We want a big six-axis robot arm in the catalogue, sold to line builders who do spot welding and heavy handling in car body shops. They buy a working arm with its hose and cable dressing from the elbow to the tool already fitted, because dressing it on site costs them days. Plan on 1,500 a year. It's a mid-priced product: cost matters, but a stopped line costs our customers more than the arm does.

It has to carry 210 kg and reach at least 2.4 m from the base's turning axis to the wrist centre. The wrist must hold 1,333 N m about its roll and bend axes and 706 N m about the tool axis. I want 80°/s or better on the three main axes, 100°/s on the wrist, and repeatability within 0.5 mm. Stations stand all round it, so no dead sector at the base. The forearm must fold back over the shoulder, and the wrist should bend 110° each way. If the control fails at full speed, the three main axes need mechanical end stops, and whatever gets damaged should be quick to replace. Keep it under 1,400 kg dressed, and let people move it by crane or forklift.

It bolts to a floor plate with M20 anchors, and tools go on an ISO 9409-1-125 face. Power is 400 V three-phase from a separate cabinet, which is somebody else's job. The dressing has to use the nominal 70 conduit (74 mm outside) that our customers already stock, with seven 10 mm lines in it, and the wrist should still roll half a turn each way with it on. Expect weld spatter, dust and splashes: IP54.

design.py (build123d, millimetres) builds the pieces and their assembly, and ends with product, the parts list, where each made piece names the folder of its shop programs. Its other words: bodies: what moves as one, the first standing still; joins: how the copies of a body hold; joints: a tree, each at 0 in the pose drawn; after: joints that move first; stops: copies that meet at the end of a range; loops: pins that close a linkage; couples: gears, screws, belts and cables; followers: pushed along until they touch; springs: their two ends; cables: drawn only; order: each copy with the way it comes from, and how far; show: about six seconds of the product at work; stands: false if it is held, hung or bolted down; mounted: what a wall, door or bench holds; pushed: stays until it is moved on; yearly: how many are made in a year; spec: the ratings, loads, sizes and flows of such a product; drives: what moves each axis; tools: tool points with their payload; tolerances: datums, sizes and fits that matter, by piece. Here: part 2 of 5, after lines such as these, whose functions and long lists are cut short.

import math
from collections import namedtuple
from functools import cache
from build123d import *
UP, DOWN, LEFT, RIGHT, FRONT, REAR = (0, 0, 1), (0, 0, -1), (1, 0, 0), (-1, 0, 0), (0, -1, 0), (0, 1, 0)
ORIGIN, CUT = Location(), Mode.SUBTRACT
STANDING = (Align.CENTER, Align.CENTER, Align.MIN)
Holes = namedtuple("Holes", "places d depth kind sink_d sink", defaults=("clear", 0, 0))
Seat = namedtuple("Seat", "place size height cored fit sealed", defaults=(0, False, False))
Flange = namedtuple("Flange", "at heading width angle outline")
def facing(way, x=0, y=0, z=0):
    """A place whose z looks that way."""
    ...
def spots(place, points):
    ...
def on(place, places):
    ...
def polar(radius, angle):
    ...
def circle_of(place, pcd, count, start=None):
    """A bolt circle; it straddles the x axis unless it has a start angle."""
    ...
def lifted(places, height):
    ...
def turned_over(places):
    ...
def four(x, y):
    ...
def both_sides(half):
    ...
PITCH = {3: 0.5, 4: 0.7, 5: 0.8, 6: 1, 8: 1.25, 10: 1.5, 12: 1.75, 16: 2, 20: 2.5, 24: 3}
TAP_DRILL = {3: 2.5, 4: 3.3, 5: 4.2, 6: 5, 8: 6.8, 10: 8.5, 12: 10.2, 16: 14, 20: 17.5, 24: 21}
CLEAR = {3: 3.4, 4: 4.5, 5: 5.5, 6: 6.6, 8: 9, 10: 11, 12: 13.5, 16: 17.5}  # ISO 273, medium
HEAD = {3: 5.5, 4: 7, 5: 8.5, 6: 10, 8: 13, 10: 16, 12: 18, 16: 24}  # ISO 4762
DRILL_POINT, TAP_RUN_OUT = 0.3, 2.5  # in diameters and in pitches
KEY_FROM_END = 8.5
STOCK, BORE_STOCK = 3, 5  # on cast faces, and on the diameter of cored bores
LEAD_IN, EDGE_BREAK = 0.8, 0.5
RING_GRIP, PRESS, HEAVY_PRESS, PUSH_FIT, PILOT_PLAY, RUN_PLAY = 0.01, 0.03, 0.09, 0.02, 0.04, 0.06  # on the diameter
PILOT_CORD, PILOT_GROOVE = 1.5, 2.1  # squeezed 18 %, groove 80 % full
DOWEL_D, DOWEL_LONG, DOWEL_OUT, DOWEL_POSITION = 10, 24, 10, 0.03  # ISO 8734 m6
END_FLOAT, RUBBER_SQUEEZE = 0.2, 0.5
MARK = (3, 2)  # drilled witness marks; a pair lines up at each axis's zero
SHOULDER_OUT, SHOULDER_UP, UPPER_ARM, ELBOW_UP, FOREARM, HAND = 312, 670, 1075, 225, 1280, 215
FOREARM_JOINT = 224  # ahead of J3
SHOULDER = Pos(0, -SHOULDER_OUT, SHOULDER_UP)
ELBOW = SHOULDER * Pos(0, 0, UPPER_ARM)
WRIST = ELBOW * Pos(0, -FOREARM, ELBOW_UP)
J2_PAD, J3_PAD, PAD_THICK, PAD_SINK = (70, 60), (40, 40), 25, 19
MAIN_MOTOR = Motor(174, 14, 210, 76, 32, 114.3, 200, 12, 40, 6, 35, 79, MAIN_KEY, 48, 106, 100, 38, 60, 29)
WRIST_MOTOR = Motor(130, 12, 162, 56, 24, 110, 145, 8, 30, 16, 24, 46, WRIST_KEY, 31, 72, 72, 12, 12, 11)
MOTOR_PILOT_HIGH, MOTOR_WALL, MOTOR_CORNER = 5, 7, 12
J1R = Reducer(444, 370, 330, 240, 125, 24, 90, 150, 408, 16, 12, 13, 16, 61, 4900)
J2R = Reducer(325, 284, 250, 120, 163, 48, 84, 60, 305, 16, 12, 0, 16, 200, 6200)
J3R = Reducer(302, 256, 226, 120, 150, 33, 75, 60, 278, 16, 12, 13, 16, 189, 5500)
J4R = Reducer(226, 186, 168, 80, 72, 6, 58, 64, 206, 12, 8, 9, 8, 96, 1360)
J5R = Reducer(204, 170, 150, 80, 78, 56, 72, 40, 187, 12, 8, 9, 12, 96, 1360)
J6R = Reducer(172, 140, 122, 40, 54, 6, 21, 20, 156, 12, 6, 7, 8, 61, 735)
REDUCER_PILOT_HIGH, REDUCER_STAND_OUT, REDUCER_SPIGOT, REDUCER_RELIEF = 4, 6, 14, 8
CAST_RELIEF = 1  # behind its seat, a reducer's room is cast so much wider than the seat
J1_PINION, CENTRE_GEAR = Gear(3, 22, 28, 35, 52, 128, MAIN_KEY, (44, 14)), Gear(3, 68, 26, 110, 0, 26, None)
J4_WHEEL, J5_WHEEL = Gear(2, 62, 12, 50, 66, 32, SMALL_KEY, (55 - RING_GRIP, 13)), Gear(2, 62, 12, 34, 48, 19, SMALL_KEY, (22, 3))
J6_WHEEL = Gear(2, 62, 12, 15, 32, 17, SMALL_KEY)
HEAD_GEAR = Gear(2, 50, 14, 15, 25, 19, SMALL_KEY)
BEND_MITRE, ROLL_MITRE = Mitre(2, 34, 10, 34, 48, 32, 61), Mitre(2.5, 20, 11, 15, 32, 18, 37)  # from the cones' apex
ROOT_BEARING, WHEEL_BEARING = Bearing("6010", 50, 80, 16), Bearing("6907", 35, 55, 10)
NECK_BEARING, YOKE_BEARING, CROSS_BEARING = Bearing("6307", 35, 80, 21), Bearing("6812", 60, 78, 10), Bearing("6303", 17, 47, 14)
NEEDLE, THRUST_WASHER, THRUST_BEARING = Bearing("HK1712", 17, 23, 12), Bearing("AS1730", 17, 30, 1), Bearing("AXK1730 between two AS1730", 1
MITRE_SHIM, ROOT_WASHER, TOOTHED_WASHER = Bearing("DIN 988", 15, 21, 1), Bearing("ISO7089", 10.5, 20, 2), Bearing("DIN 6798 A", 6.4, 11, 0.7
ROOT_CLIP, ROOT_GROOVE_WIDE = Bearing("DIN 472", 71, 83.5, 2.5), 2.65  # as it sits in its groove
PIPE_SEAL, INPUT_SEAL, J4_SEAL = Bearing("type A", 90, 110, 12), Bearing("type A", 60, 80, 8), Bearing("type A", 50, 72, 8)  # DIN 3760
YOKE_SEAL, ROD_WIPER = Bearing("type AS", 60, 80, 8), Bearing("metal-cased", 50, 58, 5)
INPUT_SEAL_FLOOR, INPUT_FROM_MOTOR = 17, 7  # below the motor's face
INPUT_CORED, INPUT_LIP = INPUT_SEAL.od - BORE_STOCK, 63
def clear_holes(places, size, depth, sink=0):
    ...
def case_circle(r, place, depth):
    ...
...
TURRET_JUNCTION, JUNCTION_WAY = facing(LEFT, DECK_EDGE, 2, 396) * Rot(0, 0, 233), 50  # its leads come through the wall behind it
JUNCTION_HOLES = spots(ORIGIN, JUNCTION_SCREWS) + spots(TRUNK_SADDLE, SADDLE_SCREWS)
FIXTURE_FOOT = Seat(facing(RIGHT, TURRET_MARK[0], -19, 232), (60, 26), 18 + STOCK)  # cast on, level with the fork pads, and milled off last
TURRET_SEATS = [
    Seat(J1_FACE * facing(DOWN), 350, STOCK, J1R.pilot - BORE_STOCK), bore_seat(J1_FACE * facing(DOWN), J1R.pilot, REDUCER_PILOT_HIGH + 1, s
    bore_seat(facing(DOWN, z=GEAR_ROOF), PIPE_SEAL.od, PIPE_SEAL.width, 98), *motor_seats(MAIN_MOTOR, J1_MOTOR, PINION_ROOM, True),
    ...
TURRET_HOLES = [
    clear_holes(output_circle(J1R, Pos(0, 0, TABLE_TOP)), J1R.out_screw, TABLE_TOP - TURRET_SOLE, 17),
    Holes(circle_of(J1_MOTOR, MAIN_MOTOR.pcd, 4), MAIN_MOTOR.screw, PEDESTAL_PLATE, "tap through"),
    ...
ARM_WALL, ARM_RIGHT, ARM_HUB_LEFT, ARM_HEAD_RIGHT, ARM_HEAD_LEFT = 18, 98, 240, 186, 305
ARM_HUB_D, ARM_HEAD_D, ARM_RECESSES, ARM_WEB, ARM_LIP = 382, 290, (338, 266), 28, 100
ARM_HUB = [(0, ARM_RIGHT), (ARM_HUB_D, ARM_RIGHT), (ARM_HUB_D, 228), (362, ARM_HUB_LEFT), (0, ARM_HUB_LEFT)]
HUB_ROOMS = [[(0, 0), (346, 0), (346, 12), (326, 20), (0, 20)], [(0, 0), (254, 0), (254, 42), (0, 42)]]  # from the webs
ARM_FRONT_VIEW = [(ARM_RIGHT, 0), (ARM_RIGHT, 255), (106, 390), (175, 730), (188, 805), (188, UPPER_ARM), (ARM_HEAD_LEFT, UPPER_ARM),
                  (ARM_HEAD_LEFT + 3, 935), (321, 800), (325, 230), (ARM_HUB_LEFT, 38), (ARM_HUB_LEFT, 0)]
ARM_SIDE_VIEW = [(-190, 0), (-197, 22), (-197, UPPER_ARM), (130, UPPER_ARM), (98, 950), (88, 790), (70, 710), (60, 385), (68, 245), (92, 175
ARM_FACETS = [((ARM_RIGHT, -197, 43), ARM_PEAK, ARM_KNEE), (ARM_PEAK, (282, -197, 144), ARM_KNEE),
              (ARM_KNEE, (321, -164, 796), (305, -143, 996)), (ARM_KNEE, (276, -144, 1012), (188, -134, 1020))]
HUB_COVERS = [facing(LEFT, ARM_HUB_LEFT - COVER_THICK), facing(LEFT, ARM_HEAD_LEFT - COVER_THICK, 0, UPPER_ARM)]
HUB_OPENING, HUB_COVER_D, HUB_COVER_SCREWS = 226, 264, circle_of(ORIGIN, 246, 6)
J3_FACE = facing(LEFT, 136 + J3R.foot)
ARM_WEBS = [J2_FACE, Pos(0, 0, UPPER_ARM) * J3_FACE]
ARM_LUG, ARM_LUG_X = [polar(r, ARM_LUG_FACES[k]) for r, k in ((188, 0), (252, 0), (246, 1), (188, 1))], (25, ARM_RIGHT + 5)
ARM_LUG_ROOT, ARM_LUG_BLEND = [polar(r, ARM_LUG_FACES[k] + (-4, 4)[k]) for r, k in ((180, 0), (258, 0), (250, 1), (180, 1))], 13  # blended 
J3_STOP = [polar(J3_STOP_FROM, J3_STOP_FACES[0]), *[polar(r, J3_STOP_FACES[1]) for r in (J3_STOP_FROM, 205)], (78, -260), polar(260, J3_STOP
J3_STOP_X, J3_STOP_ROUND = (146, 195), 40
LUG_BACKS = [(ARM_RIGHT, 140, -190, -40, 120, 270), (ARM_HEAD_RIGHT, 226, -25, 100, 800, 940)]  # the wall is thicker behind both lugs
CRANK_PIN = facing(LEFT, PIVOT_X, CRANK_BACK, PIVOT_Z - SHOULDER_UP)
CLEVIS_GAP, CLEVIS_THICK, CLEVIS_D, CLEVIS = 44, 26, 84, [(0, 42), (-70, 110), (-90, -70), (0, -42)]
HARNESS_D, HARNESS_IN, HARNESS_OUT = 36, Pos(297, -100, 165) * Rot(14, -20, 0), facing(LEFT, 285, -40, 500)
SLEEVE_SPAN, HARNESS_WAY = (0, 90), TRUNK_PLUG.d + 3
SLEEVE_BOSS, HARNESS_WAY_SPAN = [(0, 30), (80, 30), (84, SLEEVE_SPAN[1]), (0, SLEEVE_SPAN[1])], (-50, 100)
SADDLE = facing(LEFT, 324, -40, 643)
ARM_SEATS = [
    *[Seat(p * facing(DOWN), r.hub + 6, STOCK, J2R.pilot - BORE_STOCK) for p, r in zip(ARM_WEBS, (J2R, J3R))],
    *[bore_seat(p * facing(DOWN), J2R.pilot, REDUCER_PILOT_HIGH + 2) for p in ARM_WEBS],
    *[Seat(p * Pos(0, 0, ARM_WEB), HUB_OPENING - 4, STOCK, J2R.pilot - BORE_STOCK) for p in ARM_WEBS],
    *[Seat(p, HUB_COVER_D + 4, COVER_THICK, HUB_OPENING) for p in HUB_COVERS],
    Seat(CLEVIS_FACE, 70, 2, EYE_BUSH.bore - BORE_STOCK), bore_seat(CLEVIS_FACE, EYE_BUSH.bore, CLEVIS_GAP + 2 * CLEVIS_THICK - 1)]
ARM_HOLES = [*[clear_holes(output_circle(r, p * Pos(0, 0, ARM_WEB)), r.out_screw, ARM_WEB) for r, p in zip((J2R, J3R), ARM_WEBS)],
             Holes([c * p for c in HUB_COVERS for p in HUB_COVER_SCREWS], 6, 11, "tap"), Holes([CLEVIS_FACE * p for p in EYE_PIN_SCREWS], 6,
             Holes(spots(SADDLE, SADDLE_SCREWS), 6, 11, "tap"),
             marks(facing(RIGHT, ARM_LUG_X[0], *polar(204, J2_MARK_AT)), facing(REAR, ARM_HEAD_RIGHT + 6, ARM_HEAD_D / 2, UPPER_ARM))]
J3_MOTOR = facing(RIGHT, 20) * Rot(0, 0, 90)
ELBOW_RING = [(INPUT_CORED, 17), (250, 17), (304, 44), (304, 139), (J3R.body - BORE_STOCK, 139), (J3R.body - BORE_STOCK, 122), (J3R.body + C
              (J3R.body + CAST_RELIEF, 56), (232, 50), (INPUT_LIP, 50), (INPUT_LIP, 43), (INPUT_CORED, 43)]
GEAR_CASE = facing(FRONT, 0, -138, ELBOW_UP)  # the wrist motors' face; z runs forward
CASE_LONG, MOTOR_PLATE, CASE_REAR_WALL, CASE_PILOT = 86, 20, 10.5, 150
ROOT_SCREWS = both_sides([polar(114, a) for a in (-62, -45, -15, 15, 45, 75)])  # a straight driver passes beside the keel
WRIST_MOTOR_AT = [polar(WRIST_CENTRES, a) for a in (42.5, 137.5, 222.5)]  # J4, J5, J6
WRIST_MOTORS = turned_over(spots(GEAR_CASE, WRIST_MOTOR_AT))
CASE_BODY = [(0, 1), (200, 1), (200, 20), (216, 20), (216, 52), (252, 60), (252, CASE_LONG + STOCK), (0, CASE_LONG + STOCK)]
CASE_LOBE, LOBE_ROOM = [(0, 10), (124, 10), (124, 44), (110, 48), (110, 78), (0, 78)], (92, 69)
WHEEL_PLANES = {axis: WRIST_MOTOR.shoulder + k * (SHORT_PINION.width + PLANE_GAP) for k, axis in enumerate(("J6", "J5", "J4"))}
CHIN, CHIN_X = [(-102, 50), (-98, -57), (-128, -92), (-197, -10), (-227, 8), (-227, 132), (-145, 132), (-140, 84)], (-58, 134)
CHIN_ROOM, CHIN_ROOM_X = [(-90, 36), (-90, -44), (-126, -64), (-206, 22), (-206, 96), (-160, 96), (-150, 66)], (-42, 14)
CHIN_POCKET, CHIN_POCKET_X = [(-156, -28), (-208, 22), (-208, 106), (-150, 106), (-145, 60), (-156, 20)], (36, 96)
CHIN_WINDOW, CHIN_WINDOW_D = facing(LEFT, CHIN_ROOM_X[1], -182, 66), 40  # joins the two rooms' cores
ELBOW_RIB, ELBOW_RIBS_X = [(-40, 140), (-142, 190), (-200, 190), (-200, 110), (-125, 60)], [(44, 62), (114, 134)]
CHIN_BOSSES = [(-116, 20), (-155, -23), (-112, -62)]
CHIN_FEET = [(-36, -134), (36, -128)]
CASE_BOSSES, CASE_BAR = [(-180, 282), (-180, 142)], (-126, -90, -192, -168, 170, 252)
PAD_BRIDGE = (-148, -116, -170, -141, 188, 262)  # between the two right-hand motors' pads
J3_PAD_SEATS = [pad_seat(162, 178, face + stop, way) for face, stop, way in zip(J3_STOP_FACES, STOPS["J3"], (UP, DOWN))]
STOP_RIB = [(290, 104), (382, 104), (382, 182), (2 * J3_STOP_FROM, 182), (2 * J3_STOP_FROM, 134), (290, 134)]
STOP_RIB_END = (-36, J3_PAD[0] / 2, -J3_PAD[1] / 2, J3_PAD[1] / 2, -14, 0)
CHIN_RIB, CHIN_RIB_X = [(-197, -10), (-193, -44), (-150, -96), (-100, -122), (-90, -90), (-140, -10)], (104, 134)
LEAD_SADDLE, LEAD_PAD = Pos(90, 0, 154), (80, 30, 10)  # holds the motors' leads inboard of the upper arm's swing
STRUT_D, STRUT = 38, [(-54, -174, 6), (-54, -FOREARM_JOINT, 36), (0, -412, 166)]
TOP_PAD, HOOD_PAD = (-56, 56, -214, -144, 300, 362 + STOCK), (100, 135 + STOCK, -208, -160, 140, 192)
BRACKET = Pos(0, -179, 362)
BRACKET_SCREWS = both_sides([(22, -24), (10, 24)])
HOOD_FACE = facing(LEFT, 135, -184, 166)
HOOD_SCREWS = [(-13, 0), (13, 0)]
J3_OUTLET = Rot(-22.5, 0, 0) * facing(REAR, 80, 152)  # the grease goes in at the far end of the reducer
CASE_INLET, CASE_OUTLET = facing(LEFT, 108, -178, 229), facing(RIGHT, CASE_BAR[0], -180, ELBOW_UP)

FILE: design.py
ELBOW_SEATS = [
    Seat(J3_FACE * Pos(0, 0, -J3R.foot), 308, STOCK, J3R.body - BORE_STOCK), bore_seat(J3_FACE * Pos(0, 0, -J3R.foot), J3R.body, REDUCER_SPIGOT + 2),
    Seat(HOOD_FACE, (56, 60), 8), *motor_seats(MAIN_MOTOR, J3_MOTOR, INPUT_CORED),
    bore_seat(J3_MOTOR * Pos(0, 0, -MOTOR_PILOT_HIGH - 1), INPUT_SEAL.od, INPUT_SEAL_FLOOR - MOTOR_PILOT_HIGH - 1),
    Seat(GEAR_CASE * Pos(4, -47, CASE_LONG), (276, 362), STOCK), bore_seat(GEAR_CASE * Pos(0, 0, CASE_LONG), CASE_PILOT, 8, sealed=True),
    *[s for p in WRIST_MOTORS for s in motor_seats(WRIST_MOTOR, p, LOBE_ROOM[0], True)], Seat(BRACKET, (122, 76), STOCK)]
ELBOW_HOLES = [
    Holes(case_circle(J3R, J3_FACE, J3R.foot), J3R.screw, 24, "tap"), Holes(circle_of(J3_MOTOR, MAIN_MOTOR.pcd, 4), MAIN_MOTOR.screw, 19, "tap"),
    Holes([h for p in WRIST_MOTORS for h in circle_of(p, WRIST_MOTOR.pcd, 4)], WRIST_MOTOR.screw, MOTOR_PLATE + 3, "tap"),
    Holes(spots(GEAR_CASE * Pos(0, 0, CASE_LONG), ROOT_SCREWS), 10, 22, "tap"), Holes(spots(BRACKET, BRACKET_SCREWS), 8, 15, "tap"),
    Holes(spots(HOOD_FACE, HOOD_SCREWS) + spots(LEAD_SADDLE, SADDLE_SCREWS), 6, 12, "tap"), pad_threads(J3_PAD, J3_PAD_SEATS),
    Holes([J3_OUTLET], 6, 28, "port"), Holes([CASE_INLET], 6, 38, "port"), Holes([CASE_OUTLET], 6, 55, "port")]

# ---------------------------------------------------------------- forearm: z runs forward from its root
ROOT_FLANGE, TUBE_D, TUBE_BORE, FOREARM_LONG, ROOT_SPIGOT, ROOT_LIP = 19, 138, 110, 764, 5, 54
ROOT_CORED = ROOT_BEARING.od - BORE_STOCK - 2
SEAL_WALL = (712, 724)  # keeps the J4 reducer's grease out of the tube
J4_PORTS, PORT_BOSS = [Rot(0, 0, a) * facing(LEFT, 102, 0, 732) for a in (-60, 0)], (16, 16)
FOREARM_BODY = [(ROOT_CORED, -ROOT_SPIGOT - STOCK), (CASE_PILOT + BORE_STOCK, -ROOT_SPIGOT - STOCK), (CASE_PILOT + BORE_STOCK, -STOCK), (262, -STOCK),
                (262, ROOT_FLANGE), (194, ROOT_FLANGE), (TUBE_D, 84), (TUBE_D, 700), (208, 742), (228, 746), (228, FOREARM_LONG + STOCK),
                (J4R.body - BORE_STOCK, FOREARM_LONG + STOCK), (J4R.body - BORE_STOCK, 748), (172, 744), (140, SEAL_WALL[1]),
                (J4_SEAL.od - BORE_STOCK, SEAL_WALL[1]), (J4_SEAL.od - BORE_STOCK, SEAL_WALL[0]), (TUBE_BORE, SEAL_WALL[0]), (TUBE_BORE, 80), (140, 44), (130, 30),
                (ROOT_LIP, 30), (ROOT_LIP, 23), (ROOT_CORED, 23)]
TOP_PADS, TOP_PAD_HALF, TOP_PAD_D, TOP_PAD_LEVEL = (190, 360, 528), 27, 28, 77
SIDE_RIB, SIDE_RIB_ANGLE = (60, 73, -6, 6, 76, 708), 152
KEEL_FOOT = (-58, 70, -217, -120, -STOCK, 12)
J4_FACE = Pos(0, 0, FOREARM_LONG + J4R.foot)
FOREARM_SEATS = [Seat(facing(DOWN, z=-ROOT_SPIGOT), CASE_PILOT + 10, STOCK, ROOT_CORED), Seat(facing(DOWN), 466, ROOT_SPIGOT, CASE_PILOT - PILOT_PLAY, "spigot"),
                 bore_seat(facing(DOWN, z=-ROOT_SPIGOT), ROOT_BEARING.od - PRESS, ROOT_SPIGOT + ROOT_BEARING.width, ROOT_CORED),
                 Seat(Pos(0, 0, FOREARM_LONG), 240, STOCK, J4R.body - BORE_STOCK), bore_seat(Pos(0, 0, FOREARM_LONG), J4R.body, REDUCER_SPIGOT + 1),
                 bore_seat(Pos(0, 0, SEAL_WALL[1]), J4_SEAL.od, J4_SEAL.width)]
ROOT_GROOVE = Seat(facing(DOWN), ROOT_CLIP.od, ROOT_GROOVE_WIDE, ROOT_BEARING.od)
FOREARM_HOLES = [Holes(spots(Pos(0, 0, ROOT_FLANGE), ROOT_SCREWS), 12, ROOT_FLANGE + STOCK, "clear", ROOT_WASHER.od + 0.5, 5),
                 Holes(case_circle(J4R, J4_FACE, J4R.foot), J4R.screw, 30, "tap through"),
                 Holes([facing(REAR, x, TOP_PAD_LEVEL, z) for z in TOP_PADS for x in (TOP_PAD_HALF, -TOP_PAD_HALF)], 8, 14, "tap"), Holes(J4_PORTS, 6, 32, "port")]
CASE_TO_WRIST = FOREARM - FOREARM_JOINT + CASE_LONG
J4_SHAFT_BORE, J5_SHAFT_BORE, J4_SOCKET = 40, 21, 30
SHAFT_SPANS = {"J4": (WHEEL_PLANES["J4"] + J4_WHEEL.mouth[1] + 1, CASE_LONG + FOREARM_LONG + J4R.foot - J4R.length + J4_SOCKET - 2),
               "J5": (WHEEL_PLANES["J5"] + J5_WHEEL.mouth[1], CASE_TO_WRIST - ROLL_MITRE.back - THRUST_BEARING.width - END_FLOAT),
               "J6": (WHEEL_PLANES["J6"] - EDGE_BREAK, CASE_TO_WRIST - ROLL_MITRE.nose)}  # from the wrist motors' face
SHAFT_LONG = {axis: end - start for axis, (start, end) in SHAFT_SPANS.items()}
J6_SHOULDERS = (J6_WHEEL.length + EDGE_BREAK, SHAFT_LONG["J6"] - ROLL_MITRE.back + ROLL_MITRE.nose)
# Two needle bearings at each end hold the J6 shaft upright under its gears, and put its whirling speed at twice its 1930 rpm.
NEEDLE_DEPTHS, CUP_GRIP = (1, 81), 0.025  # pressed in, with the gears on, each cup keeps 0.015 of play or more
J5_SHAFT_HOLES = [Holes([facing(DOWN), Pos(0, 0, SHAFT_LONG["J5"])], NEEDLE.od - CUP_GRIP, NEEDLE_DEPTHS[1] + NEEDLE.width, "ream")]
COLLAR_OUT = [(226, 0), (226, 3), (208, 3), (206, 24), (196, 33), (172, 41), (134, 47)]
COLLAR_IN = [(135, 44), (171, 38), (192, 31), (199, 23), (202, 0)]
COLLAR_SCREWS = [polar(108.5, 360 / J4R.count * k) for k in range(-2, 3)]  # between the reducer's own screws
MARK_PLATE, MARK_PLATE_SIZE, MARK_PLATE_SCREWS = facing(RIGHT, 1 - J4R.od / 2, 0, -13.5), (36, 12), [(12, 0), (-12, 0)]  # J4's zero mark, on a flat of its reducer
MARK_PLATE_HOLES = [clear_holes(spots(Pos(0, 0, COVER_THICK), MARK_PLATE_SCREWS), 3, COVER_THICK), Holes([Pos(0, 0, COVER_THICK)], MARK[0], COVER_THICK)]

# ---------------------------------------------------------------- wrist, about its centre
NECK_LONG = FOREARM - FOREARM_JOINT - FOREARM_LONG - J4R.foot
NECK_FLANGE, NECK_SEAT, BARREL_D, BARREL_HALF = 18, 84, 132, 46
BARREL_LEFT, BARREL_WAIST = 58, 116
BARREL = [(0, -BARREL_HALF - STOCK), (BARREL_D, -BARREL_HALF - STOCK), (BARREL_D, 5), (BARREL_WAIST, 18), (BARREL_WAIST, BARREL_LEFT + STOCK), (0, BARREL_LEFT + STOCK)]
BARREL_PAD = (-24, 0, -12, 24, 56, 69)
NECK = [(0, 0), (93, 0), (93, 124), (104, 150), (130, 188), (130, NECK_LONG - NECK_FLANGE - STOCK), (J4R.hub, NECK_LONG - NECK_FLANGE - STOCK),
        (J4R.hub, NECK_LONG + STOCK), (0, NECK_LONG + STOCK)]
SCREW_FACE = Seat(facing(FRONT, 0, NECK_LONG - NECK_FLANGE), J4R.hub + 4, STOCK, 134)  # the flange is faced under the screws' heads
NECK_FACE, NECK_PORT = facing(REAR, 0, NECK_LONG), Pos(0, 172, 66)
WRIST_INLET, BARREL_OUTLET = facing(DOWN, 0, 172, -66), facing(DOWN, z=-BARREL_D / 2)
# The J5 shaft's shoulder, both neck bearings, two spacers and the mitre gear make one stack; the mitre spacer is faced to set the mesh.
SPACER_LONG, MITRE_SPACER_LONG = NECK_SEAT - REDUCER_PILOT_HIGH - 2 * NECK_BEARING.width - END_FLOAT, NECK_LONG - NECK_SEAT - BEND_MITRE.back
SPACER_BORE, SPACER_D = NECK_BEARING.bore + 0.2, 44
NECK_STACK = NECK_LONG - REDUCER_PILOT_HIGH - END_FLOAT - (CASE_TO_WRIST - SHAFT_SPANS["J5"][1])
TUBE_OVERSIZE, TUBE_SEATS = 1, {"J4": (CASE_LONG + ROOT_BEARING.width - SHAFT_SPANS["J4"][0], 70), "J5": (33, NECK_STACK)}  # the tubes are ground to size at their ends only
J5_GEAR_SEATS = (17, 21)  # a step under the bearings' seats, so that the bearings pass over them
J5_FACE = facing(LEFT, -BARREL_HALF)
BARREL_FACES = [facing(RIGHT, -BARREL_HALF), facing(LEFT, BARREL_LEFT)]
YOKE_SEAT = BARREL_FACES[1] * Pos(0, 0, -YOKE_SEAL.width)
WRIST_SEATS = [Seat(NECK_FACE, J4R.hub + 4, STOCK, NECK_BEARING.od - BORE_STOCK), bore_seat(NECK_FACE, NECK_BEARING.od, NECK_SEAT, sealed=True),
               Seat(BARREL_FACES[0], J5R.hub + 4, STOCK, J5R.pilot - BORE_STOCK), bore_seat(BARREL_FACES[0], J5R.pilot, REDUCER_PILOT_HIGH + 2, sealed=True),
               Seat(BARREL_FACES[1], BARREL_WAIST + 4, STOCK, YOKE_BEARING.od - BORE_STOCK), bore_seat(BARREL_FACES[1], YOKE_SEAL.od, YOKE_SEAL.width, YOKE_BEARING.od - BORE_STOCK),
               bore_seat(YOKE_SEAT, YOKE_BEARING.od - RING_GRIP, YOKE_BEARING.width)]
WRIST_HOLES = [clear_holes(output_circle(J4R, SCREW_FACE.place), J4R.out_screw, NECK_FLANGE + STOCK),
               Holes(turned_over(output_circle(J5R, J5_FACE)), J5R.out_screw, 19, "tap"), Holes(turned_over(dowel_places(J5R, J5_FACE)), DOWEL_D, DOWEL_LONG - DOWEL_OUT, "ream"),
               Holes([WRIST_INLET, NECK_PORT, BARREL_OUTLET], 6, 32, "port"), marks(facing(DOWN, BARREL_LEFT - 6, 0, -BARREL_WAIST / 2), facing(RIGHT, -65, 190))]
CROSS_CENTRES = HEAD_GEAR.module * HEAD_GEAR.teeth
TOOL_THICK = 26
J6_FACE = facing(FRONT, 0, TOOL_THICK - HAND)
HEAD_RING = [(J5R.body - BORE_STOCK, 82), (212, 82), (212, 105), (J5R.body - BORE_STOCK, 105)]
HEAD_BLOCK = [(-92, -58), (-92, 58), (-78, 71), (56, 71), (70, 58), (70, -58), (56, -71), (-78, -71)]
HEAD_BLOCK_Y, HEAD_CHEEK = (-110, -156), (-92, -64, -156, -60, -70, 70)
HEAD_NOSE = [(0, 128), (150, 128), (164, 140), (164, 152), (J6R.od, 154), (J6R.od, 171), (0, 171)]
HEAD_RIBS = [(-72, -30, -136, -118, 60, 77), (18, 50, -136, -118, 60, 77), (-96, -90, -148, -138, -54, 54), (-96, -90, -138, -96, 46, 54), (-96, -90, -138, -96, -54, -46)]
MITRE_BOSS, MITRE_ROOM = [(0, 4), (54, 4), (74, 22), (74, 70), (0, 70)], [(0, 12), (42, 12), (61, 22), (61, 35), (0, 35)]  # from the cones' apex
SIDE_CASE_D, SIDE_ROOM_D, SIDE_CASE_X, SIDE_FLOOR, SIDE_RIM = 132, 110, 62, 74, 102
CROSS_AXES = [facing(LEFT), facing(LEFT, 0, -CROSS_CENTRES)]
SIDE_COVER = facing(LEFT, SIDE_RIM, -CROSS_CENTRES / 2)
SIDE_COVER_SCREWS = four(30, 60.5) + four(CROSS_CENTRES / 2 + polar(60.5, 35)[0], polar(60.5, 35)[1])
GASKET_THICK, GASKET_FITTED = 1, 0.85
CARTRIDGE_FLANGE, CARTRIDGE_END, CARTRIDGE_BORE, CROSS_SEAT = 80, 80, 41, CROSS_BEARING.od - RING_GRIP
CROSS_SHOULDER = ROLL_MITRE.back + MITRE_SHIM.width  # the shims are chosen to set the mesh
CROSS_COLLAR, CROSS_COLLAR_D = (CROSS_SHOULDER + CROSS_BEARING.width, CARTRIDGE_END - CROSS_BEARING.width), 22
CARTRIDGE = [(CROSS_SEAT, ROLL_MITRE.back), (YOKE_BEARING.bore - 2, ROLL_MITRE.back), (YOKE_BEARING.bore - PUSH_FIT, ROLL_MITRE.back + 3), (YOKE_BEARING.bore - PUSH_FIT, SIDE_FLOOR),
             (CARTRIDGE_FLANGE, SIDE_FLOOR), (CARTRIDGE_FLANGE, CARTRIDGE_END), (CROSS_SEAT, CARTRIDGE_END), (CROSS_SEAT, CROSS_COLLAR[1]),
             (CARTRIDGE_BORE, CROSS_COLLAR[1]), (CARTRIDGE_BORE, CROSS_COLLAR[0]), (CROSS_SEAT, CROSS_COLLAR[0])]
CARTRIDGE_PCD = 71
CARTRIDGE_SCREWS = circle_of(ORIGIN, CARTRIDGE_PCD, 3, 0)
HEAD_GEAR_HOLES = [Holes(circle_of(Pos(0, 0, HEAD_GEAR.width), CARTRIDGE_PCD, 3, -180 / ROLL_MITRE.teeth), 12, HEAD_GEAR.width)]  # pass the cartridge's screws, and a puller's bolts
CARTRIDGE_HOLES = [clear_holes(lifted(CARTRIDGE_SCREWS, CARTRIDGE_END), 4, CARTRIDGE_END - SIDE_FLOOR)]
CROSS_LONG, CROSS_CHAMFER = CARTRIDGE_END + HEAD_GEAR.length - ROLL_MITRE.nose, 0.4
HEAD_PORTS = [facing(way, 0, -124, way[2] * HEAD_BLOCK[2][1]) for way in (DOWN, UP)]  # flush plugs; a nipple goes in for greasing
SIDE_PORTS = [facing(way, 88, -CROSS_CENTRES / 2, way[2] * SIDE_CASE_D / 2) for way in (DOWN, UP)]
J5_OUTLET = Rot(0, 0, -60) * facing(LEFT, J5R.od / 2, 0, -66)  # in the reducer's flange, behind its discs
HEAD_SEATS = [Seat(facing(RIGHT, -BARREL_HALF - J5R.top), 216, STOCK, J5R.body - BORE_STOCK), bore_seat(facing(RIGHT, -BARREL_HALF - J5R.top), J5R.body, 21),
              Seat(J6_FACE * Pos(0, 0, -J6R.foot), J6R.od + 4, STOCK, J6R.body - BORE_STOCK), bore_seat(J6_FACE * Pos(0, 0, -J6R.foot), J6R.body, REDUCER_SPIGOT + 1),
              Seat(SIDE_COVER, (SIDE_CASE_D + CROSS_CENTRES + 4, SIDE_CASE_D + 4), STOCK, 70),
              *[Seat(p * Pos(0, 0, SIDE_FLOOR), CARTRIDGE_FLANGE + 8, STOCK, YOKE_BEARING.bore - BORE_STOCK) for p in CROSS_AXES],
              *[bore_seat(p * Pos(0, 0, SIDE_FLOOR), YOKE_BEARING.bore, depth) for p, depth in zip(CROSS_AXES, (15, 41))]]
HEAD_HOLES = [Holes(turned_over(case_circle(J5R, J5_FACE, J5R.top)), J5R.screw, 17, "tap"), Holes(case_circle(J6R, J6_FACE, J6R.foot), J6R.screw, 10, "tap"),
              Holes([a * p for a in CROSS_AXES for p in lifted(CARTRIDGE_SCREWS, SIDE_FLOOR)], 4, 7.5, "tap"), Holes(spots(SIDE_COVER, SIDE_COVER_SCREWS), 4, 9, "tap"),
              Holes(HEAD_PORTS, 6, 50, "port"), Holes(SIDE_PORTS, 6, (SIDE_CASE_D - SIDE_ROOM_D) / 2, "tap through"), marks(facing(DOWN, SIDE_CASE_X + 6, 0, -SIDE_CASE_D / 2))]
CAP = facing(RIGHT, -BARREL_HALF - J5R.foot)
CAP_PROFILE = [(J5R.body + 2 * PILOT_GROOVE, 0), (204, 0), (204, 4), (186, 4), (184, 11), (170, 12), (168, 18), (150, 20), (146, 26), (0, 26),
               (0, 21), (140, 21), (144, 15), (160, 13), (162, 7), (J5R.body, 7), (J5R.body, PILOT_GROOVE)]
CAP_SCREWS = circle_of(ORIGIN, 195, 6)
CAP_HOLES = [clear_holes(lifted(CAP_SCREWS, 4), 4, 4)]
TOOL_D, TOOL_PCD, TOOL_RECESS, TOOL_SPIGOT = 160, 125, (80, 8), 8.5  # ISO 9409-1-125: the tool centres on 160 h8 or in 80 H7
TOOL_FLOOR = TOOL_THICK - TOOL_RECESS[1] - COVER_THICK
TOOL_COVER_D, TOOL_COVER_SCREW, COUNTERSUNK_HEAD = TOOL_RECESS[0] - 1, (3, 8), 2.24  # it lies over the flange's screws, clear of the recess's wall
TOOL_COVER_HOLES = [Holes([Pos(0, 0, COVER_THICK)], CLEAR[3], COVER_THICK, "countersunk", COUNTERSUNK_HEAD * TOOL_COVER_SCREW[0])]  # ISO 10642
TOOL = [(0, REDUCER_PILOT_HIGH + 1), (J6R.pilot, REDUCER_PILOT_HIGH + 1), (J6R.pilot, 0), (TOOL_D, 0), (TOOL_D, TOOL_THICK), (TOOL_RECESS[0], TOOL_THICK),
        (TOOL_RECESS[0], TOOL_FLOOR), (0, TOOL_FLOOR)]
TOOL_CIRCLE = circle_of(Pos(0, 0, TOOL_THICK), TOOL_PCD, 12, 0)
TOOL_HOLES = [Holes([p for k, p in enumerate(TOOL_CIRCLE) if k % 6], 10, 16, "tap"), Holes(TOOL_CIRCLE[::6], 10, 12, "ream"),
              clear_holes(output_circle(J6R, Pos(0, 0, TOOL_FLOOR)), J6R.out_screw, TOOL_FLOOR, 8.3),
              Holes(turned_over(dowel_places(J6R, ORIGIN)), DOWEL_D, DOWEL_LONG - DOWEL_OUT, "ream"), Holes([Pos(0, 0, TOOL_FLOOR)], TOOL_COVER_SCREW[0], 6, "tap")]
TOOL_MARK = [marks(facing(LEFT, TOOL_D / 2, 0, 2.6))._replace(d=2)]
TOOL_GROOVE = (157, TOOL_THICK - TOOL_SPIGOT - 12.6, TOOL_THICK - TOOL_SPIGOT)  # diameter and flanks: the hose clamp sits in it
CENTRE_GEAR_SCREWS = circle_of(ORIGIN, 131, 6)
J1_INPUT_HOLES = [Holes(lifted(CENTRE_GEAR_SCREWS, GEAR_LIFT), 8, 16, "tap")]
J6_APEX = CROSS_CENTRES + TOOL_THICK - HAND  # the head's mitre pair, behind the J6 output face
J5_KEY_AT, J6_KEY_AT = BARREL_HALF - BEND_MITRE.back + 12, J6_APEX + ROLL_MITRE.nose + KEY_FROM_END
CENTRE_GEAR_HOLES = [clear_holes(lifted(CENTRE_GEAR_SCREWS, CENTRE_GEAR.width), 8, CENTRE_GEAR.width, 9)]

# ---------------------------------------------------------------- harness hood and dress pack
SHEET, SHEET_BEND = 3, 3
HOOD_SHEET, HOOD_BEND, HOOD_SLOPE = 6, 10, 6
HOOD = ELBOW * facing(DOWN, HOOD_FACE.position.X + HOOD_SHEET + HOOD_BEND, HOOD_FACE.position.Y, 201) * Rot(0, -HOOD_SLOPE, 0) * Pos(0, 0, -HOOD_SHEET - HOOD_BEND)
HOOD_JUNCTION = Pos(64, 56, HOOD_SHEET) * Rot(0, 0, 70)  # clear of the upper arm even when the J3 stop's pad is squashed
HOOD_TONGUE = [tuple(p.position)[:2] for p in spots(HOOD_JUNCTION, [(-40, -60), (-40, -137), (40, -137), (40, -57), (30, -57), (30, -47)])]  # carries the trunk's saddle
HOOD_PLAN = [(0, -24), (20, -24), *HOOD_TONGUE, (116, 100), (108, 100), (108, 116), (64, 116), (26, 98), (6, 24), (0, 24)]
HOOD_FLANGES = [Flange((0, 0), 180, 48, 90 + HOOD_SLOPE, both_sides([(24, 0), (24, 55)])), Flange((86, 116), 90, 44, 90, both_sides([(22, 0), (22, 28)])),
                Flange(tuple((HOOD_JUNCTION * Pos(40, -97)).position)[:2], 70, 80, 90, [(40, 0), (40, 36), (8, 52), (-40, 48), (-40, 0)])]
HOOD_HOLES = [Holes(on(HOOD_JUNCTION, JUNCTION_HOLES), 6, HOOD_SHEET, "tap through")]
BRACKET_SIZE, BRACKET_BACK = (120, 160, 40), 22
BRACKET_HOLES = [clear_holes(spots(Pos(0, 0, BRACKET_SIZE[2]), BRACKET_SCREWS), 8, BRACKET_SIZE[2]),
                 Holes([facing(RIGHT, -BRACKET_SIZE[0] / 2, y, 17) for y in (8, 42, 76)], 12, 18, "tap")]
TRAY_AHEAD, TRAY_WIDE, TRAY_LONG, TRAY_HIGH, LID_SHEET = 59, 140, 586, 136, 1.5

TRAY = ELBOW * BRACKET * Pos(0, -TRAY_AHEAD, BRACKET_SIZE[2])
TRAY_FLOOR = (TRAY_WIDE / 2 - SHEET - SHEET_BEND, TRAY_LONG / 2 - SHEET - SHEET_BEND)
TRAY_END = both_sides([(60, 0), (60, 22), (69, 26), (69, 127), (67, TRAY_HIGH - SHEET - SHEET_BEND)])
TRAY_FLANGES = [*[Flange((s * TRAY_FLOOR[0], 0), 90 - 90 * s, 480, 90, both_sides([(240, 0), (240, 24)])) for s in (1, -1)],
                *[Flange((0, s * TRAY_FLOOR[1]), 90 * s, 120, 90, TRAY_END) for s in (1, -1)]]
LID_HALF = TRAY_WIDE / 2 - LID_SHEET
LID_FLANGES = [Flange((s * LID_HALF, 0), 90 - 90 * s, TRAY_LONG, 90, both_sides([(TRAY_LONG / 2, 0), (TRAY_LONG / 2, 132)])) for s in (1, -1)]
LID = facing(DOWN, z=TRAY_HIGH + LID_SHEET)
LID_SCREWS = [facing(way, way[0] * TRAY_WIDE / 2, y, 20) for way in (LEFT, RIGHT) for y in (-210, 0, 210)]
HOSE_D, HOSE_BORE, HOSE_UP = 74, 67.5, 69  # nominal 70 conduit
GUIDE_D, GUIDE_LONG, GUIDE_SPIGOT, GUIDE_NOSE = 124, 42, 96, 10
GUIDES = [facing(REAR, 0, y, HOSE_UP) for y in (TRAY_LONG / 2, SHEET - TRAY_LONG / 2)]
GUIDE_SCREWS = circle_of(ORIGIN, 111, 4)
RING_D, RING_WIDE, RING_FROM_BEND = 98, 42, 46
SLIDER, SLIDER_THICK = both_sides([(34, 14), (38, 3.3), (62, 3.3), (62, 26), (66.5, 32), (66.5, TRAY_HIGH - 4), (62, TRAY_HIGH - 1.5)]), 12
HOSE_STROKE = 300
RETURN_SPRING, RETURN_FREE = (88, 5.5, 20), 570
RETURN_FITTED = TRAY_LONG - SHEET - GUIDE_LONG - GUIDE_NOSE - RING_WIDE
SLIDER_AT = TRAY_LONG / 2 - GUIDE_NOSE - RING_WIDE
STOP_SCREWS = [Pos(x, SLIDER_AT - HOSE_STROKE - HEAD[6] / 2, SHEET) for x in (50, -50)]
TRAY_HOLES = [Holes(LID_SCREWS, 3, SHEET, "tap through"), clear_holes(STOP_SCREWS, 6, SHEET)]
OUTRIGGER_SECTION, OUTRIGGER_SPAN, OUTRIGGER_Y, HOLDER_X = (40, 10), (-412, 62), 262, -356
OUTRIGGER_SCREWS, HOLDER_SCREWS = [(52, 0), (-52, 0)], [(HOLDER_X + 40, 0), (HOLDER_X - 40, 0)]
OUTRIGGER_HOLES = [Holes(spots(ORIGIN, OUTRIGGER_SCREWS), 8, OUTRIGGER_SECTION[1], "tap through"), clear_holes(spots(ORIGIN, HOLDER_SCREWS), 8, OUTRIGGER_SECTION[1])]
OUTRIGGER = TRAY * Pos(0, OUTRIGGER_Y)
HOLDER, HOLDER_THICK, GROMMET_D, GROMMET_THICK = both_sides([(50, -HOSE_UP), (58, -24), (58, 14), (46, 40), (26, 50)]), 44, 62, 16
REAR_HOLDER = OUTRIGGER * facing(FRONT, HOLDER_X, -HOLDER_THICK / 2, HOSE_UP)
LINES, LINE_D = [(0, 0), *[polar(20, 60 * k + 30) for k in range(6)]], 10
HOSE_LOOP, HOSE_BEND = [(HOLDER_X, 717), (-116, 717), (0, 510)], 150
HOSE_RUN = [(0, TRAY_LONG / 2, 0), (0, -322, 0), (0, -645, -33), (24, -752, -43), (52, -842, -45), (81, -926, -31), (112, -1018, -1)]
CLAMP_THICK, CLAMP_D, CLAMP_EAR, CLAMP_GAP, CLAMP_BEND, CLAMP_TURN = 12, 186, (108, 14), 1, 24, 12
CLAMP = WRIST * facing(REAR, 0, TOOL_SPIGOT + END_FLOAT - HAND) * Rot(0, 0, CLAMP_TURN)
POST_D, POST_WALL, POST_LONG, POST_FROM = 30, 3, 207, 28
TONGUE = Flange((0, 108), 90, 80, 18, both_sides([(40, 0), (24, 68), (POST_D / 2, 68), (POST_D / 2, POST_FROM)]))
CLAMP_SCREWS = [facing(FRONT, x, CLAMP_GAP, CLAMP_THICK / 2) for x in (100, -100)]
CLAMP_HOLES = [Holes(CLAMP_SCREWS, 6, CLAMP_EAR[1] - CLAMP_GAP, "tap through")]
STRAP_HOLES = [clear_holes(CLAMP_SCREWS, 6, CLAMP_EAR[1] - CLAMP_GAP)]
END_HOLDER = [(HOSE_D, -50), (98, -50), (104, -24), (128, -6), (128, 44), (112, 58), (GROMMET_D, 58), (GROMMET_D, 30), (HOSE_D, 30)]
END_HOLDER_AXIS, END_HOLDER_BLOCK = facing(REAR, -92, 0, -30), (-50, 26, -36, 36, -60, 4)
POST_SCREW, POST_SCREW_AT = (8, 12), facing(LEFT, POST_D / 2, 0, -28)
# A spring pin across holder and post keeps the hose's pull from turning the holder; the set screw takes up its play
POST_PIN, POST_PIN_AT = LOCK_PIN._replace(width=70), facing(REAR, 0, 0, POST_SCREW_AT.position.Z)
END_HOLDER_HOLES = [Holes(lifted([POST_SCREW_AT], END_HOLDER_BLOCK[1] - POST_D / 2), *POST_SCREW, "tap through"),
                    Holes(lifted([POST_PIN_AT], END_HOLDER_BLOCK[3]), POST_PIN.od, 2 * END_HOLDER_BLOCK[3])]
POST_HOLES = [Holes(lifted([Pos(0, 0, POST_LONG) * POST_PIN_AT], POST_D / 2), POST_PIN.od, POST_D)]
TRAY_PLAN = both_sides([(60, -TRAY_FLOOR[1]), (60, -240), (TRAY_FLOOR[0], -240), (TRAY_FLOOR[0], 240), (60, 240), (60, TRAY_FLOOR[1])])
GUIDE_HOLES = [Holes(turned_over(GUIDE_SCREWS), 4, 11, "tap")]
HOLDER_HOLES = [Holes([facing(FRONT, x - HOLDER_X, -HOSE_UP, -HOLDER_THICK / 2) for x, _ in HOLDER_SCREWS], 8, 22, "tap")]


# ================================================================ features
def block(x0, x1, y0, y1, z0, z1, mode=Mode.ADD):
    with Locations((x0, y0, z0)):
        Box(x1 - x0, y1 - y0, z1 - z0, align=Align.MIN, mode=mode)


def boss(places, d, height, mode=Mode.ADD):
    with Locations(places):
        Cylinder(d / 2, height, align=STANDING, mode=mode)


def outline_of(points, plane=Plane.XY, inset=0):
    area = sum(a[0] * b[1] - a[1] * b[0] for a, b in zip(points, points[1:] + points[:1]))
    with BuildSketch(plane) as sketch:
        Polygon(*(points if area > 0 else points[::-1]), align=None)
        if inset:
            offset(amount=-inset, kind=Kind.INTERSECTION)
    return sketch.sketch


def prism(place, points, height, mode=Mode.ADD, inset=0):
    extrude(outline_of(points, Plane(place), inset), amount=height, dir=Plane(place).z_dir, mode=mode)


def web(points, span, place=ORIGIN, mode=Mode.ADD):
    """A (y, z) outline from one x to another."""
    prism(place * facing(LEFT, span[0]), points, span[1] - span[0], mode)


def pad(place, size, height, corner, mode=Mode.ADD):
    with BuildSketch(Plane(place)) as sketch:
        RectangleRounded(*size, corner)
    extrude(sketch.sketch, amount=height, mode=mode)


def oval(place, centres, d, height, mode=Mode.ADD):
    with BuildSketch(Plane(place)) as sketch:
        SlotCenterToCenter(centres, d)
    extrude(sketch.sketch, amount=height, mode=mode)


def octagon(flats):
    return [polar(flats / 2 / math.cos(math.pi / 8), 22.5 + 45 * k) for k in range(8)]


def turn(profile, place=ORIGIN, mode=Mode.ADD):
    plane = Plane(place)
    section = outline_of([(d / 2, z) for d, z in profile], Plane(place * Rot(90, 0, 0)))
    revolve(section, axis=Axis(plane.origin, plane.z_dir), mode=mode)


def ring(bore, od, z0, z1):
    return [(bore, z0), (od, z0), (od, z1), (bore, z1)]


def chamfered(profile, size=EDGE_BREAK):
    """A turned profile with its square outside corners broken."""
    points = []
    for a, b, c in zip(profile[-1:] + profile, profile, profile[1:] + profile[:1]):
        into, out = Vector((b[0] - a[0]) / 2, b[1] - a[1]), Vector((c[0] - b[0]) / 2, c[1] - b[1])
        if b[0] and abs(into.dot(out)) < 1e-6 and into.cross(out).Z > 0 and min(into.length, out.length) > 2 * size:
            points += [(b[0] + 2 * v.X, b[1] + v.Y) for v in (into.normalized() * -size, out.normalized() * size)]
        else:
            points.append(b)
    return points


def bar(start, end, d, beyond=0):
    way = Vector(end) - Vector(start)
    boss(Plane(start, z_dir=way).location, d, way.length + beyond)


def pyramid(plan, level, tip, mode=Mode.ADD):
    loft([outline_of(plan, Plane.XY.offset(level)).face(), Vertex(*tip)], ruled=True, mode=mode)


def machine(seats):
    """Faces, pilot bores and spigots; each fit has a lead-in."""
    for s in seats:
        if isinstance(s.size, tuple):
            pad(s.place, s.size, s.height, 10, CUT)
        elif s.fit == "spigot":
            turn([(s.cored, 0), (s.size, 0), (s.size, s.height), (s.cored - 2 * LEAD_IN, s.height), (s.cored, s.height - LEAD_IN)], s.place, CUT)
        elif s.fit:
            lead = PILOT_GROOVE if s.sealed else LEAD_IN
            turn([(0, 0), (s.size, 0), (s.size, s.height - lead), (s.size + 2 * lead, s.height), (0, s.height)], s.place, CUT)
        else:
            boss(s.place, s.size, s.height, CUT)


def hole_sizes(h):
    """The drill's diameter and depth, and the depth that is tapped or reamed."""
    if h.kind == "tap":
        return TAP_DRILL[h.d], h.depth + TAP_RUN_OUT * PITCH[h.d], h.depth
    if h.kind == "tap through":
        return TAP_DRILL[h.d], h.depth, h.depth
    if h.kind == "port":  # a grease way, tapped at its mouth
        return TAP_DRILL[h.d], h.depth, 12
    if h.kind == "ream":
        return (round(h.d) - 0.2, h.depth + 0.5, h.depth) if h.d <= 13 else (round(h.d) - 0.5, h.depth, h.depth)
    return h.d, h.depth, 0


def drill(holes):
    for h in holes:
        d, depth, finished = hole_sizes(h)
        point = DRILL_POINT * d if h.kind in ("tap", "ream", "port") else 0
        with BuildPart(mode=Mode.PRIVATE) as tool:
            turn([(0, -depth - point), (d, -depth), (d, 0), (0, 0)])
            if finished:
                boss(facing(DOWN), h.d, finished)
            if h.sink:
                boss(facing(DOWN), h.sink_d, h.sink)
            if h.kind == "countersunk":
                turn([(0, -h.sink_d / 2), (h.sink_d, 0), (0, 0)])
        with Locations(h.places):
            add(tool.part, mode=CUT)


def key_place(d, z, key):
    """The floor of a keyway on the +x side of a shaft."""
    return Plane((d / 2 - key.in_shaft, 0, z), x_dir=UP, z_dir=LEFT).location


def shaft_keyway(d, z, key):
    oval(key_place(d, z, key), key.length - key.width, key.width, key.height, CUT)


def hub_keyway(d, z0, z1, key):
    block(0, d / 2 + key.in_hub, -key.width / 2, key.width / 2, z0, z1, CUT)


def flange_places(f, thick, radius):
    """Where a flange's bend begins, and where its flat begins; y runs outward."""
    edge = Pos(*f.at) * Rot(0, 0, f.heading - 90)
    return edge, edge * Pos(0, 0, thick + radius) * Rot(f.angle, 0, 0) * Pos(0, 0, -thick - radius)


def fold(flanges, thick, radius):
    for f in flanges:
        edge, flat = flange_places(f, thick, radius)
        section = outline_of(both_sides([(f.width / 2, 0), (f.width / 2, thick)]), Plane(edge * Rot(90, 0, 0)))
        revolve(section, axis=Axis((edge * Pos(0, 0, thick + radius)).position, Plane(edge).x_dir), revolution_arc=f.angle)
        prism(flat, f.outline, thick)


# ================================================================ links
@cache
def base_casting():
    with BuildPart() as base:
        pad(Pos(0, 0, -STOCK), (FOOT_WIDE, FOOT_LONG), FOOT_HIGH + STOCK, FOOT_CORNER)
        for size in ((FOOT_WIDE - 2 * FOOT_PAD[0], 2 * FOOT_LONG), (2 * FOOT_WIDE, FOOT_LONG - 2 * FOOT_PAD[1])):
            pad(Pos(0, 0, -STOCK), size, FOOT_RELIEF + STOCK, 1, CUT)
        prism(Pos(0, -FOOT_LONG / 2, -STOCK), FOOT_WAIST, FOOT_HIGH + STOCK, CUT)
        turn(BASE_CONE)
        block(*SIDE_BLOCK)
        block(*BASE_MARK)
        web(TUNNEL, (-TUNNEL_WIDE / 2, TUNNEL_WIDE / 2))
        web(FRONT_PAD, (-FRONT_PAD_WIDE / 2, FRONT_PAD_WIDE / 2))
        prism(Pos(0, 0, BOX_LOW), BOX_PLAN, BOX_TOP - BOX_LOW)
        boss(turned_over(spots(PANEL, PANEL_SCREWS)), *PANEL_PAD)
        turn(BASE_ROOM, mode=CUT)
        block(*SIDE_BLOCK_ROOM, CUT)
        block(*TUNNEL_ROOM, CUT)
        block(*CABLE_WAY, CUT)
        prism(Pos(0, 0, BOX_LOW + BOX_WALL), BOX_ROOM, BOX_TOP - BOX_LOW - 2 * BOX_WALL, CUT)
        boss(turned_over(LIFTING_EYES), *EYE_BOSS)
        boss(turned_over([BASE_EARTH]), *EARTH_BOSS)
        prism(STOP_PIVOT * Pos(0, 0, -STOP_PIN[1] / 2), STOP_BLOCK, STOP_PIN[1])
        prism(STOP_PIVOT * Pos(0, 0, -STOP_SLOT / 2), STOP_POCKET, STOP_SLOT, CUT)
        for angle in BASE_RIB_ANGLES:
            prism(Rot(0, 0, angle) * facing(FRONT, 0, BASE_RIB_THICK / 2), BASE_RIB, BASE_RIB_THICK)
        boss(Pos(0, 0, DECK_TOP + STOCK), J1R.body - BORE_STOCK, BASE_TOP, CUT)
        turn(ring(0, J1R.body + CAST_RELIEF, DECK_TOP + STOCK, BASE_TOP - REDUCER_SPIGOT - 1), mode=CUT)
        boss(ORIGIN, PIPE_SEAL.bore - BORE_STOCK, BASE_TOP, CUT)
    return base.part


def make_base():
    with BuildPart() as base:
        add(base_casting())
        machine(BASE_SEATS)
        drill(BASE_HOLES)
    return base.part


def make_stop_lever():
    wide, thick = STOP_BAR
    with BuildPart() as lever:
        block(-wide / 2, wide / 2, *STOP_ENDS, -thick / 2, thick / 2)
        drill(STOP_LEVER_HOLES)
    return lever.part


def stop_pad(size):
    with BuildPart() as soft:
        Box(*size, PAD_THICK, align=STANDING)
        drill(pad_holes(size))
    return soft.part


def make_j2_stop_pad():
    return stop_pad(J2_PAD)


def make_j3_stop_pad():
    return stop_pad(J3_PAD)


@cache
def turret_casting():
    with BuildPart() as turret:
        # gusset, lip of the table, and the J1 dog with its arch
        with Locations(STOP_TURN):
            block(*DOG_WEB)
        oval(STOP_TURN * DOG_ARCH, DOG_ARCH_D, DOG_ARCH_D, DOG_SPAN[1] - DOG_SPAN[0], CUT)
        pyramid(GUSSET, GUSSET_LOW, GUSSET_TIP)
        turn(UNDERCUT, mode=CUT)
        boss(TABLE_LIP, TABLE_LIP_D, TABLE_TOP - TABLE_LOW)
        boss(Pos(0, 0, TABLE_LOW), J1R.od + 20, TABLE_TOP - TABLE_LOW, CUT)
        prism(STOP_TURN * facing(FRONT, 0, -DOG_SPAN[0]), J1_DOG, DOG_SPAN[1] - DOG_SPAN[0])
        # walls that carry the shoulder ring and the balancer
        web(RIGHT_WALL, (RIGHT_WALL_X, RIGHT_WALL_X + EAR_THICK))
        web(WALL_ARCH, (RIGHT_WALL_X, RIGHT_WALL_X + EAR_THICK), mode=CUT)
        web(LEFT_WALL, (LEFT_WALL_X, LEFT_WALL_X + EAR_THICK))
        web(LEFT_PANEL, (LEFT_WALL_X, DECK_EDGE))
        boss(turned_over([TURRET_JUNCTION]), JUNCTION_WAY, DECK_EDGE - LEFT_WALL_X, CUT)
        boss(lifted(PIVOT_FACES, -EAR_THICK - 1), EAR_D, EAR_THICK + 1 + STOCK)
        boss(lifted(PIVOT_FACES, -EAR_THICK - 1), PIVOT_SEAT - BORE_STOCK, 2 * EAR_THICK, CUT)
        for wall, (front, rear) in ((CROSS_WALL, CROSS_WALL_Y), (LEFT_RIB, LEFT_RIB_Y)):
            prism(facing(FRONT, 0, rear), wall, rear - front)
        web(STAND, (STAND_X, STAND_X + STAND_WIDE))
        web(BRACE, BRACE_X)
        web(STAND_ROOM, (RIGHT_WALL_X + EAR_THICK - 10, STAND_X + STAND_WIDE - 24), mode=CUT)
        pyramid(GUSSET_ROOM, TABLE_TOP, GUSSET_ROOM_TIP, CUT)
        block(*GUSSET_WINDOW, CUT)
        # shoulder ring with the J2 stops
        for seat, back in zip(J2_PAD_SEATS, J2_PAD_BACKS):
            web(back, (-J2_PAD[0] / 2 - 2, J2_PAD[0] / 2), SHOULDER * seat)
        boss(SHOULDER * facing(LEFT, -24), J2R.body, 120, CUT)
        turn(SHOULDER_RING, SHOULDER * facing(LEFT))
        web(SHOULDER_NOTCH, SHOULDER_NOTCH_X, SHOULDER, CUT)
        for lug, span in ((J2_REAR_STOP, J2_REAR_STOP_X), (J2_MARK, J2_MARK_X)):
            web(lug, span, SHOULDER)
        # table with the J1 gear room and the motor's pedestal
        boss(Pos(0, 0, GEAR_ROOF), 120, TABLE_TOP - GEAR_ROOF, CUT)
        turn(TABLE)
        prism(Pos(0, 0, TABLE_TOP - DECK_THICK), DECK, DECK_THICK)
        for face, depth in zip(FORK_FACES, FORK_PAD_DEPTHS):
            prism(face * Pos(0, 0, -depth), four(FORK_PAD[0] / 2, FORK_PAD[1] / 2), depth + STOCK)
        for box in (*WALL_PADS, TURRET_MARK):
            block(*box)
        prism(FIXTURE_FOOT.place, four(*[side / 2 - STOCK for side in FIXTURE_FOOT.size]), FIXTURE_FOOT.height)
        boss(Pos(-J1_CENTRES, 0, TABLE_TOP), PEDESTAL_D, J1_MOTOR.position.Z - TABLE_TOP)
        pad(J1_MOTOR * Pos(0, 0, -PEDESTAL_PLATE), (MAIN_MOTOR.square, MAIN_MOTOR.square), PEDESTAL_PLATE + STOCK, 16)
        boss(J1_FACE * Pos(-J1_CENTRES, 0, GEAR_LIFT - 2), PINION_ROOM, 150, CUT)
    return turret.part


def make_turret():
    with BuildPart() as turret:
        add(turret_casting())
        machine(TURRET_SEATS)
        drill(TURRET_HOLES)
    return turret.part


def arm_beam(inset):
    """The faceted beam between the hubs, or with an inset the room inside it."""
    with BuildPart() as beam:
        prism(facing(FRONT, 0, ARM_HUB_D), ARM_FRONT_VIEW, 2 * ARM_HUB_D, inset=inset)
        prism(facing(LEFT), ARM_SIDE_VIEW, ARM_HUB_D, Mode.INTERSECT, inset)
        for a, b, c in ARM_FACETS:
            outward = (Vector(b) - Vector(a)).cross(Vector(c) - Vector(a))
            split(bisect_by=Plane(a, z_dir=outward).offset(-inset), keep=Keep.BOTTOM)
        if inset:  # metal stays round the hubs' webs and cover seats
            for place, cover, d in zip(ARM_WEBS, HUB_COVERS, (ARM_HUB_D, ARM_HEAD_D + 12)):
                boss(place * facing(DOWN, z=ARM_WEB + STOCK), d, 120, CUT)
                boss(cover * Pos(0, 0, -ARM_WALL), HUB_COVER_D + 2 * ARM_WALL + 12, 120, CUT)
            for box in LUG_BACKS:
                block(*box, CUT)
    return beam.part


@cache
def upper_arm_casting():
    with BuildPart() as arm:
        add(arm_beam(0))
        turn(ARM_HUB, facing(LEFT) * Rot(0, 0, -90))
        boss(facing(LEFT, ARM_HEAD_RIGHT, 0, UPPER_ARM), ARM_HEAD_D, ARM_HEAD_LEFT - ARM_HEAD_RIGHT)
        web(ARM_LUG, ARM_LUG_X)
        loft([outline_of(lug, Plane(facing(LEFT, x))) for lug, x in ((ARM_LUG, ARM_RIGHT - ARM_LUG_BLEND), (ARM_LUG_ROOT, ARM_RIGHT + 1))], ruled=True)
        with BuildSketch(Plane(facing(LEFT, J3_STOP_X[0], 0, UPPER_ARM))) as stop:
            Polygon(*J3_STOP[::-1], align=None)
            fillet(stop.vertices().sort_by(Axis.X)[-1], J3_STOP_ROUND)
        extrude(stop.sketch, amount=J3_STOP_X[1] - J3_STOP_X[0], dir=LEFT)
        for start in (CLEVIS_GAP / 2, -CLEVIS_GAP / 2 - CLEVIS_THICK):  # the balancer's clevis
            prism(CRANK_PIN * Pos(0, 0, start), CLEVIS, CLEVIS_THICK)
            boss(CRANK_PIN * Pos(0, 0, start), CLEVIS_D, CLEVIS_THICK)
            boss(CRANK_PIN * Pos(0, 0, start), EYE_BUSH.bore - BORE_STOCK, CLEVIS_THICK, CUT)
        boss(CRANK_PIN * Pos(0, 0, -CLEVIS_GAP / 2), EYE_ROOM, CLEVIS_GAP, CUT)
        add(arm_beam(ARM_WALL), mode=CUT)
        for place, cover, room, recess in zip(ARM_WEBS, HUB_COVERS, HUB_ROOMS, ARM_RECESSES):
            boss(place * facing(DOWN, z=-STOCK), recess, 100, CUT)
            floor = place * Pos(0, 0, ARM_WEB + STOCK)
            turn(room, floor * Rot(0, 0, -90), CUT)
            boss(floor, HUB_OPENING, 200, CUT)
            boss(cover * Pos(0, 0, COVER_THICK), HUB_COVER_D + 12, 100, CUT)
            boss(place * Pos(0, 0, -STOCK), J2R.pilot - BORE_STOCK, 2 * ARM_WEB, CUT)
            turn(ring(ARM_LIP, J2R.pilot, 13, 21), place)
        turn(SLEEVE_BOSS, HARNESS_IN)
        turn(ring(0, HARNESS_WAY, *HARNESS_WAY_SPAN), HARNESS_IN, CUT)
        pad(SADDLE * facing(DOWN), (SADDLE_FOOT[0] + 6, SADDLE_FOOT[1] + 6), 14, 6)
        oval(HARNESS_OUT * Rot(0, 0, 90), 130, HARNESS_WAY, 60, CUT)
    return arm.part


def make_upper_arm():
    with BuildPart() as arm:
        add(upper_arm_casting())
        machine(ARM_SEATS)
        drill(ARM_HOLES)
    return arm.part

@cache
def elbow_housing_casting():
    with BuildPart() as elbow:
        turn(STOP_RIB, facing(LEFT))
        for seat in J3_PAD_SEATS:
            split(bisect_by=Plane(seat), keep=Keep.BOTTOM)
        with Locations(J3_PAD_SEATS):
            block(*STOP_RIB_END)
        # chin and ribs tie the J3 ring to the gear case
        web(CHIN, CHIN_X)
        web(CHIN_RIB, CHIN_RIB_X)
        bar(STRUT[0], STRUT[1], STRUT_D, STRUT_D)
        with Locations(STRUT[0]):
            Sphere(STRUT_D / 2 + 1)
        split(bisect_by=Plane(GEAR_CASE).offset(CASE_LONG + STOCK), keep=Keep.BOTTOM)
        for span in ELBOW_RIBS_X:
            web(ELBOW_RIB, span)
        boss([facing(RIGHT, CHIN_X[0] + 5, y, z) for y, z in CHIN_BOSSES], 26, 13)
        boss([facing(DOWN, x, y, -70) for x, y in CHIN_FEET], 20, 32)
        web(CHIN_ROOM, CHIN_ROOM_X, mode=CUT)
        web(CHIN_POCKET, CHIN_POCKET_X, mode=CUT)
        boss(CHIN_WINDOW, CHIN_WINDOW_D, CHIN_POCKET_X[0] - CHIN_ROOM_X[1], CUT)
        boss(facing(LEFT, 40), J3R.body, 120, CUT)
        turn(ELBOW_RING, facing(LEFT))
        pad(LEAD_SADDLE * facing(DOWN), LEAD_PAD[:2], LEAD_PAD[2], 6)
        # gear case with a lobe and a pad for each wrist motor
        turn(CASE_BODY, GEAR_CASE * Rot(0, 0, 90))
        for place in spots(GEAR_CASE, WRIST_MOTOR_AT):
            pad(place * Pos(0, 0, -STOCK), (WRIST_MOTOR.square, WRIST_MOTOR.square), STOCK + 2, 12)
            pad(place * Pos(0, 0, 1), (WRIST_MOTOR.square + 4, WRIST_MOTOR.square + 4), MOTOR_PLATE - 1, 14)
            turn(CASE_LOBE, place)
        boss([facing(RIGHT, -100, y, z) for y, z in CASE_BOSSES], 36, -100 - PAD_BRIDGE[0])
        for box in (PAD_BRIDGE, CASE_BAR, TOP_PAD, HOOD_PAD):
            block(*box)
        boss(GEAR_CASE * Pos(0, 0, CASE_REAR_WALL), CASE_PILOT - BORE_STOCK, CASE_LONG, CUT)
        boss(lifted(spots(GEAR_CASE, WRIST_MOTOR_AT), -STOCK), LOBE_ROOM[0], LOBE_ROOM[1] + STOCK, CUT)
    return elbow.part


def make_elbow_housing():
    with BuildPart() as elbow:
        add(elbow_housing_casting())
        machine(ELBOW_SEATS)
        drill(ELBOW_HOLES)
    return elbow.part
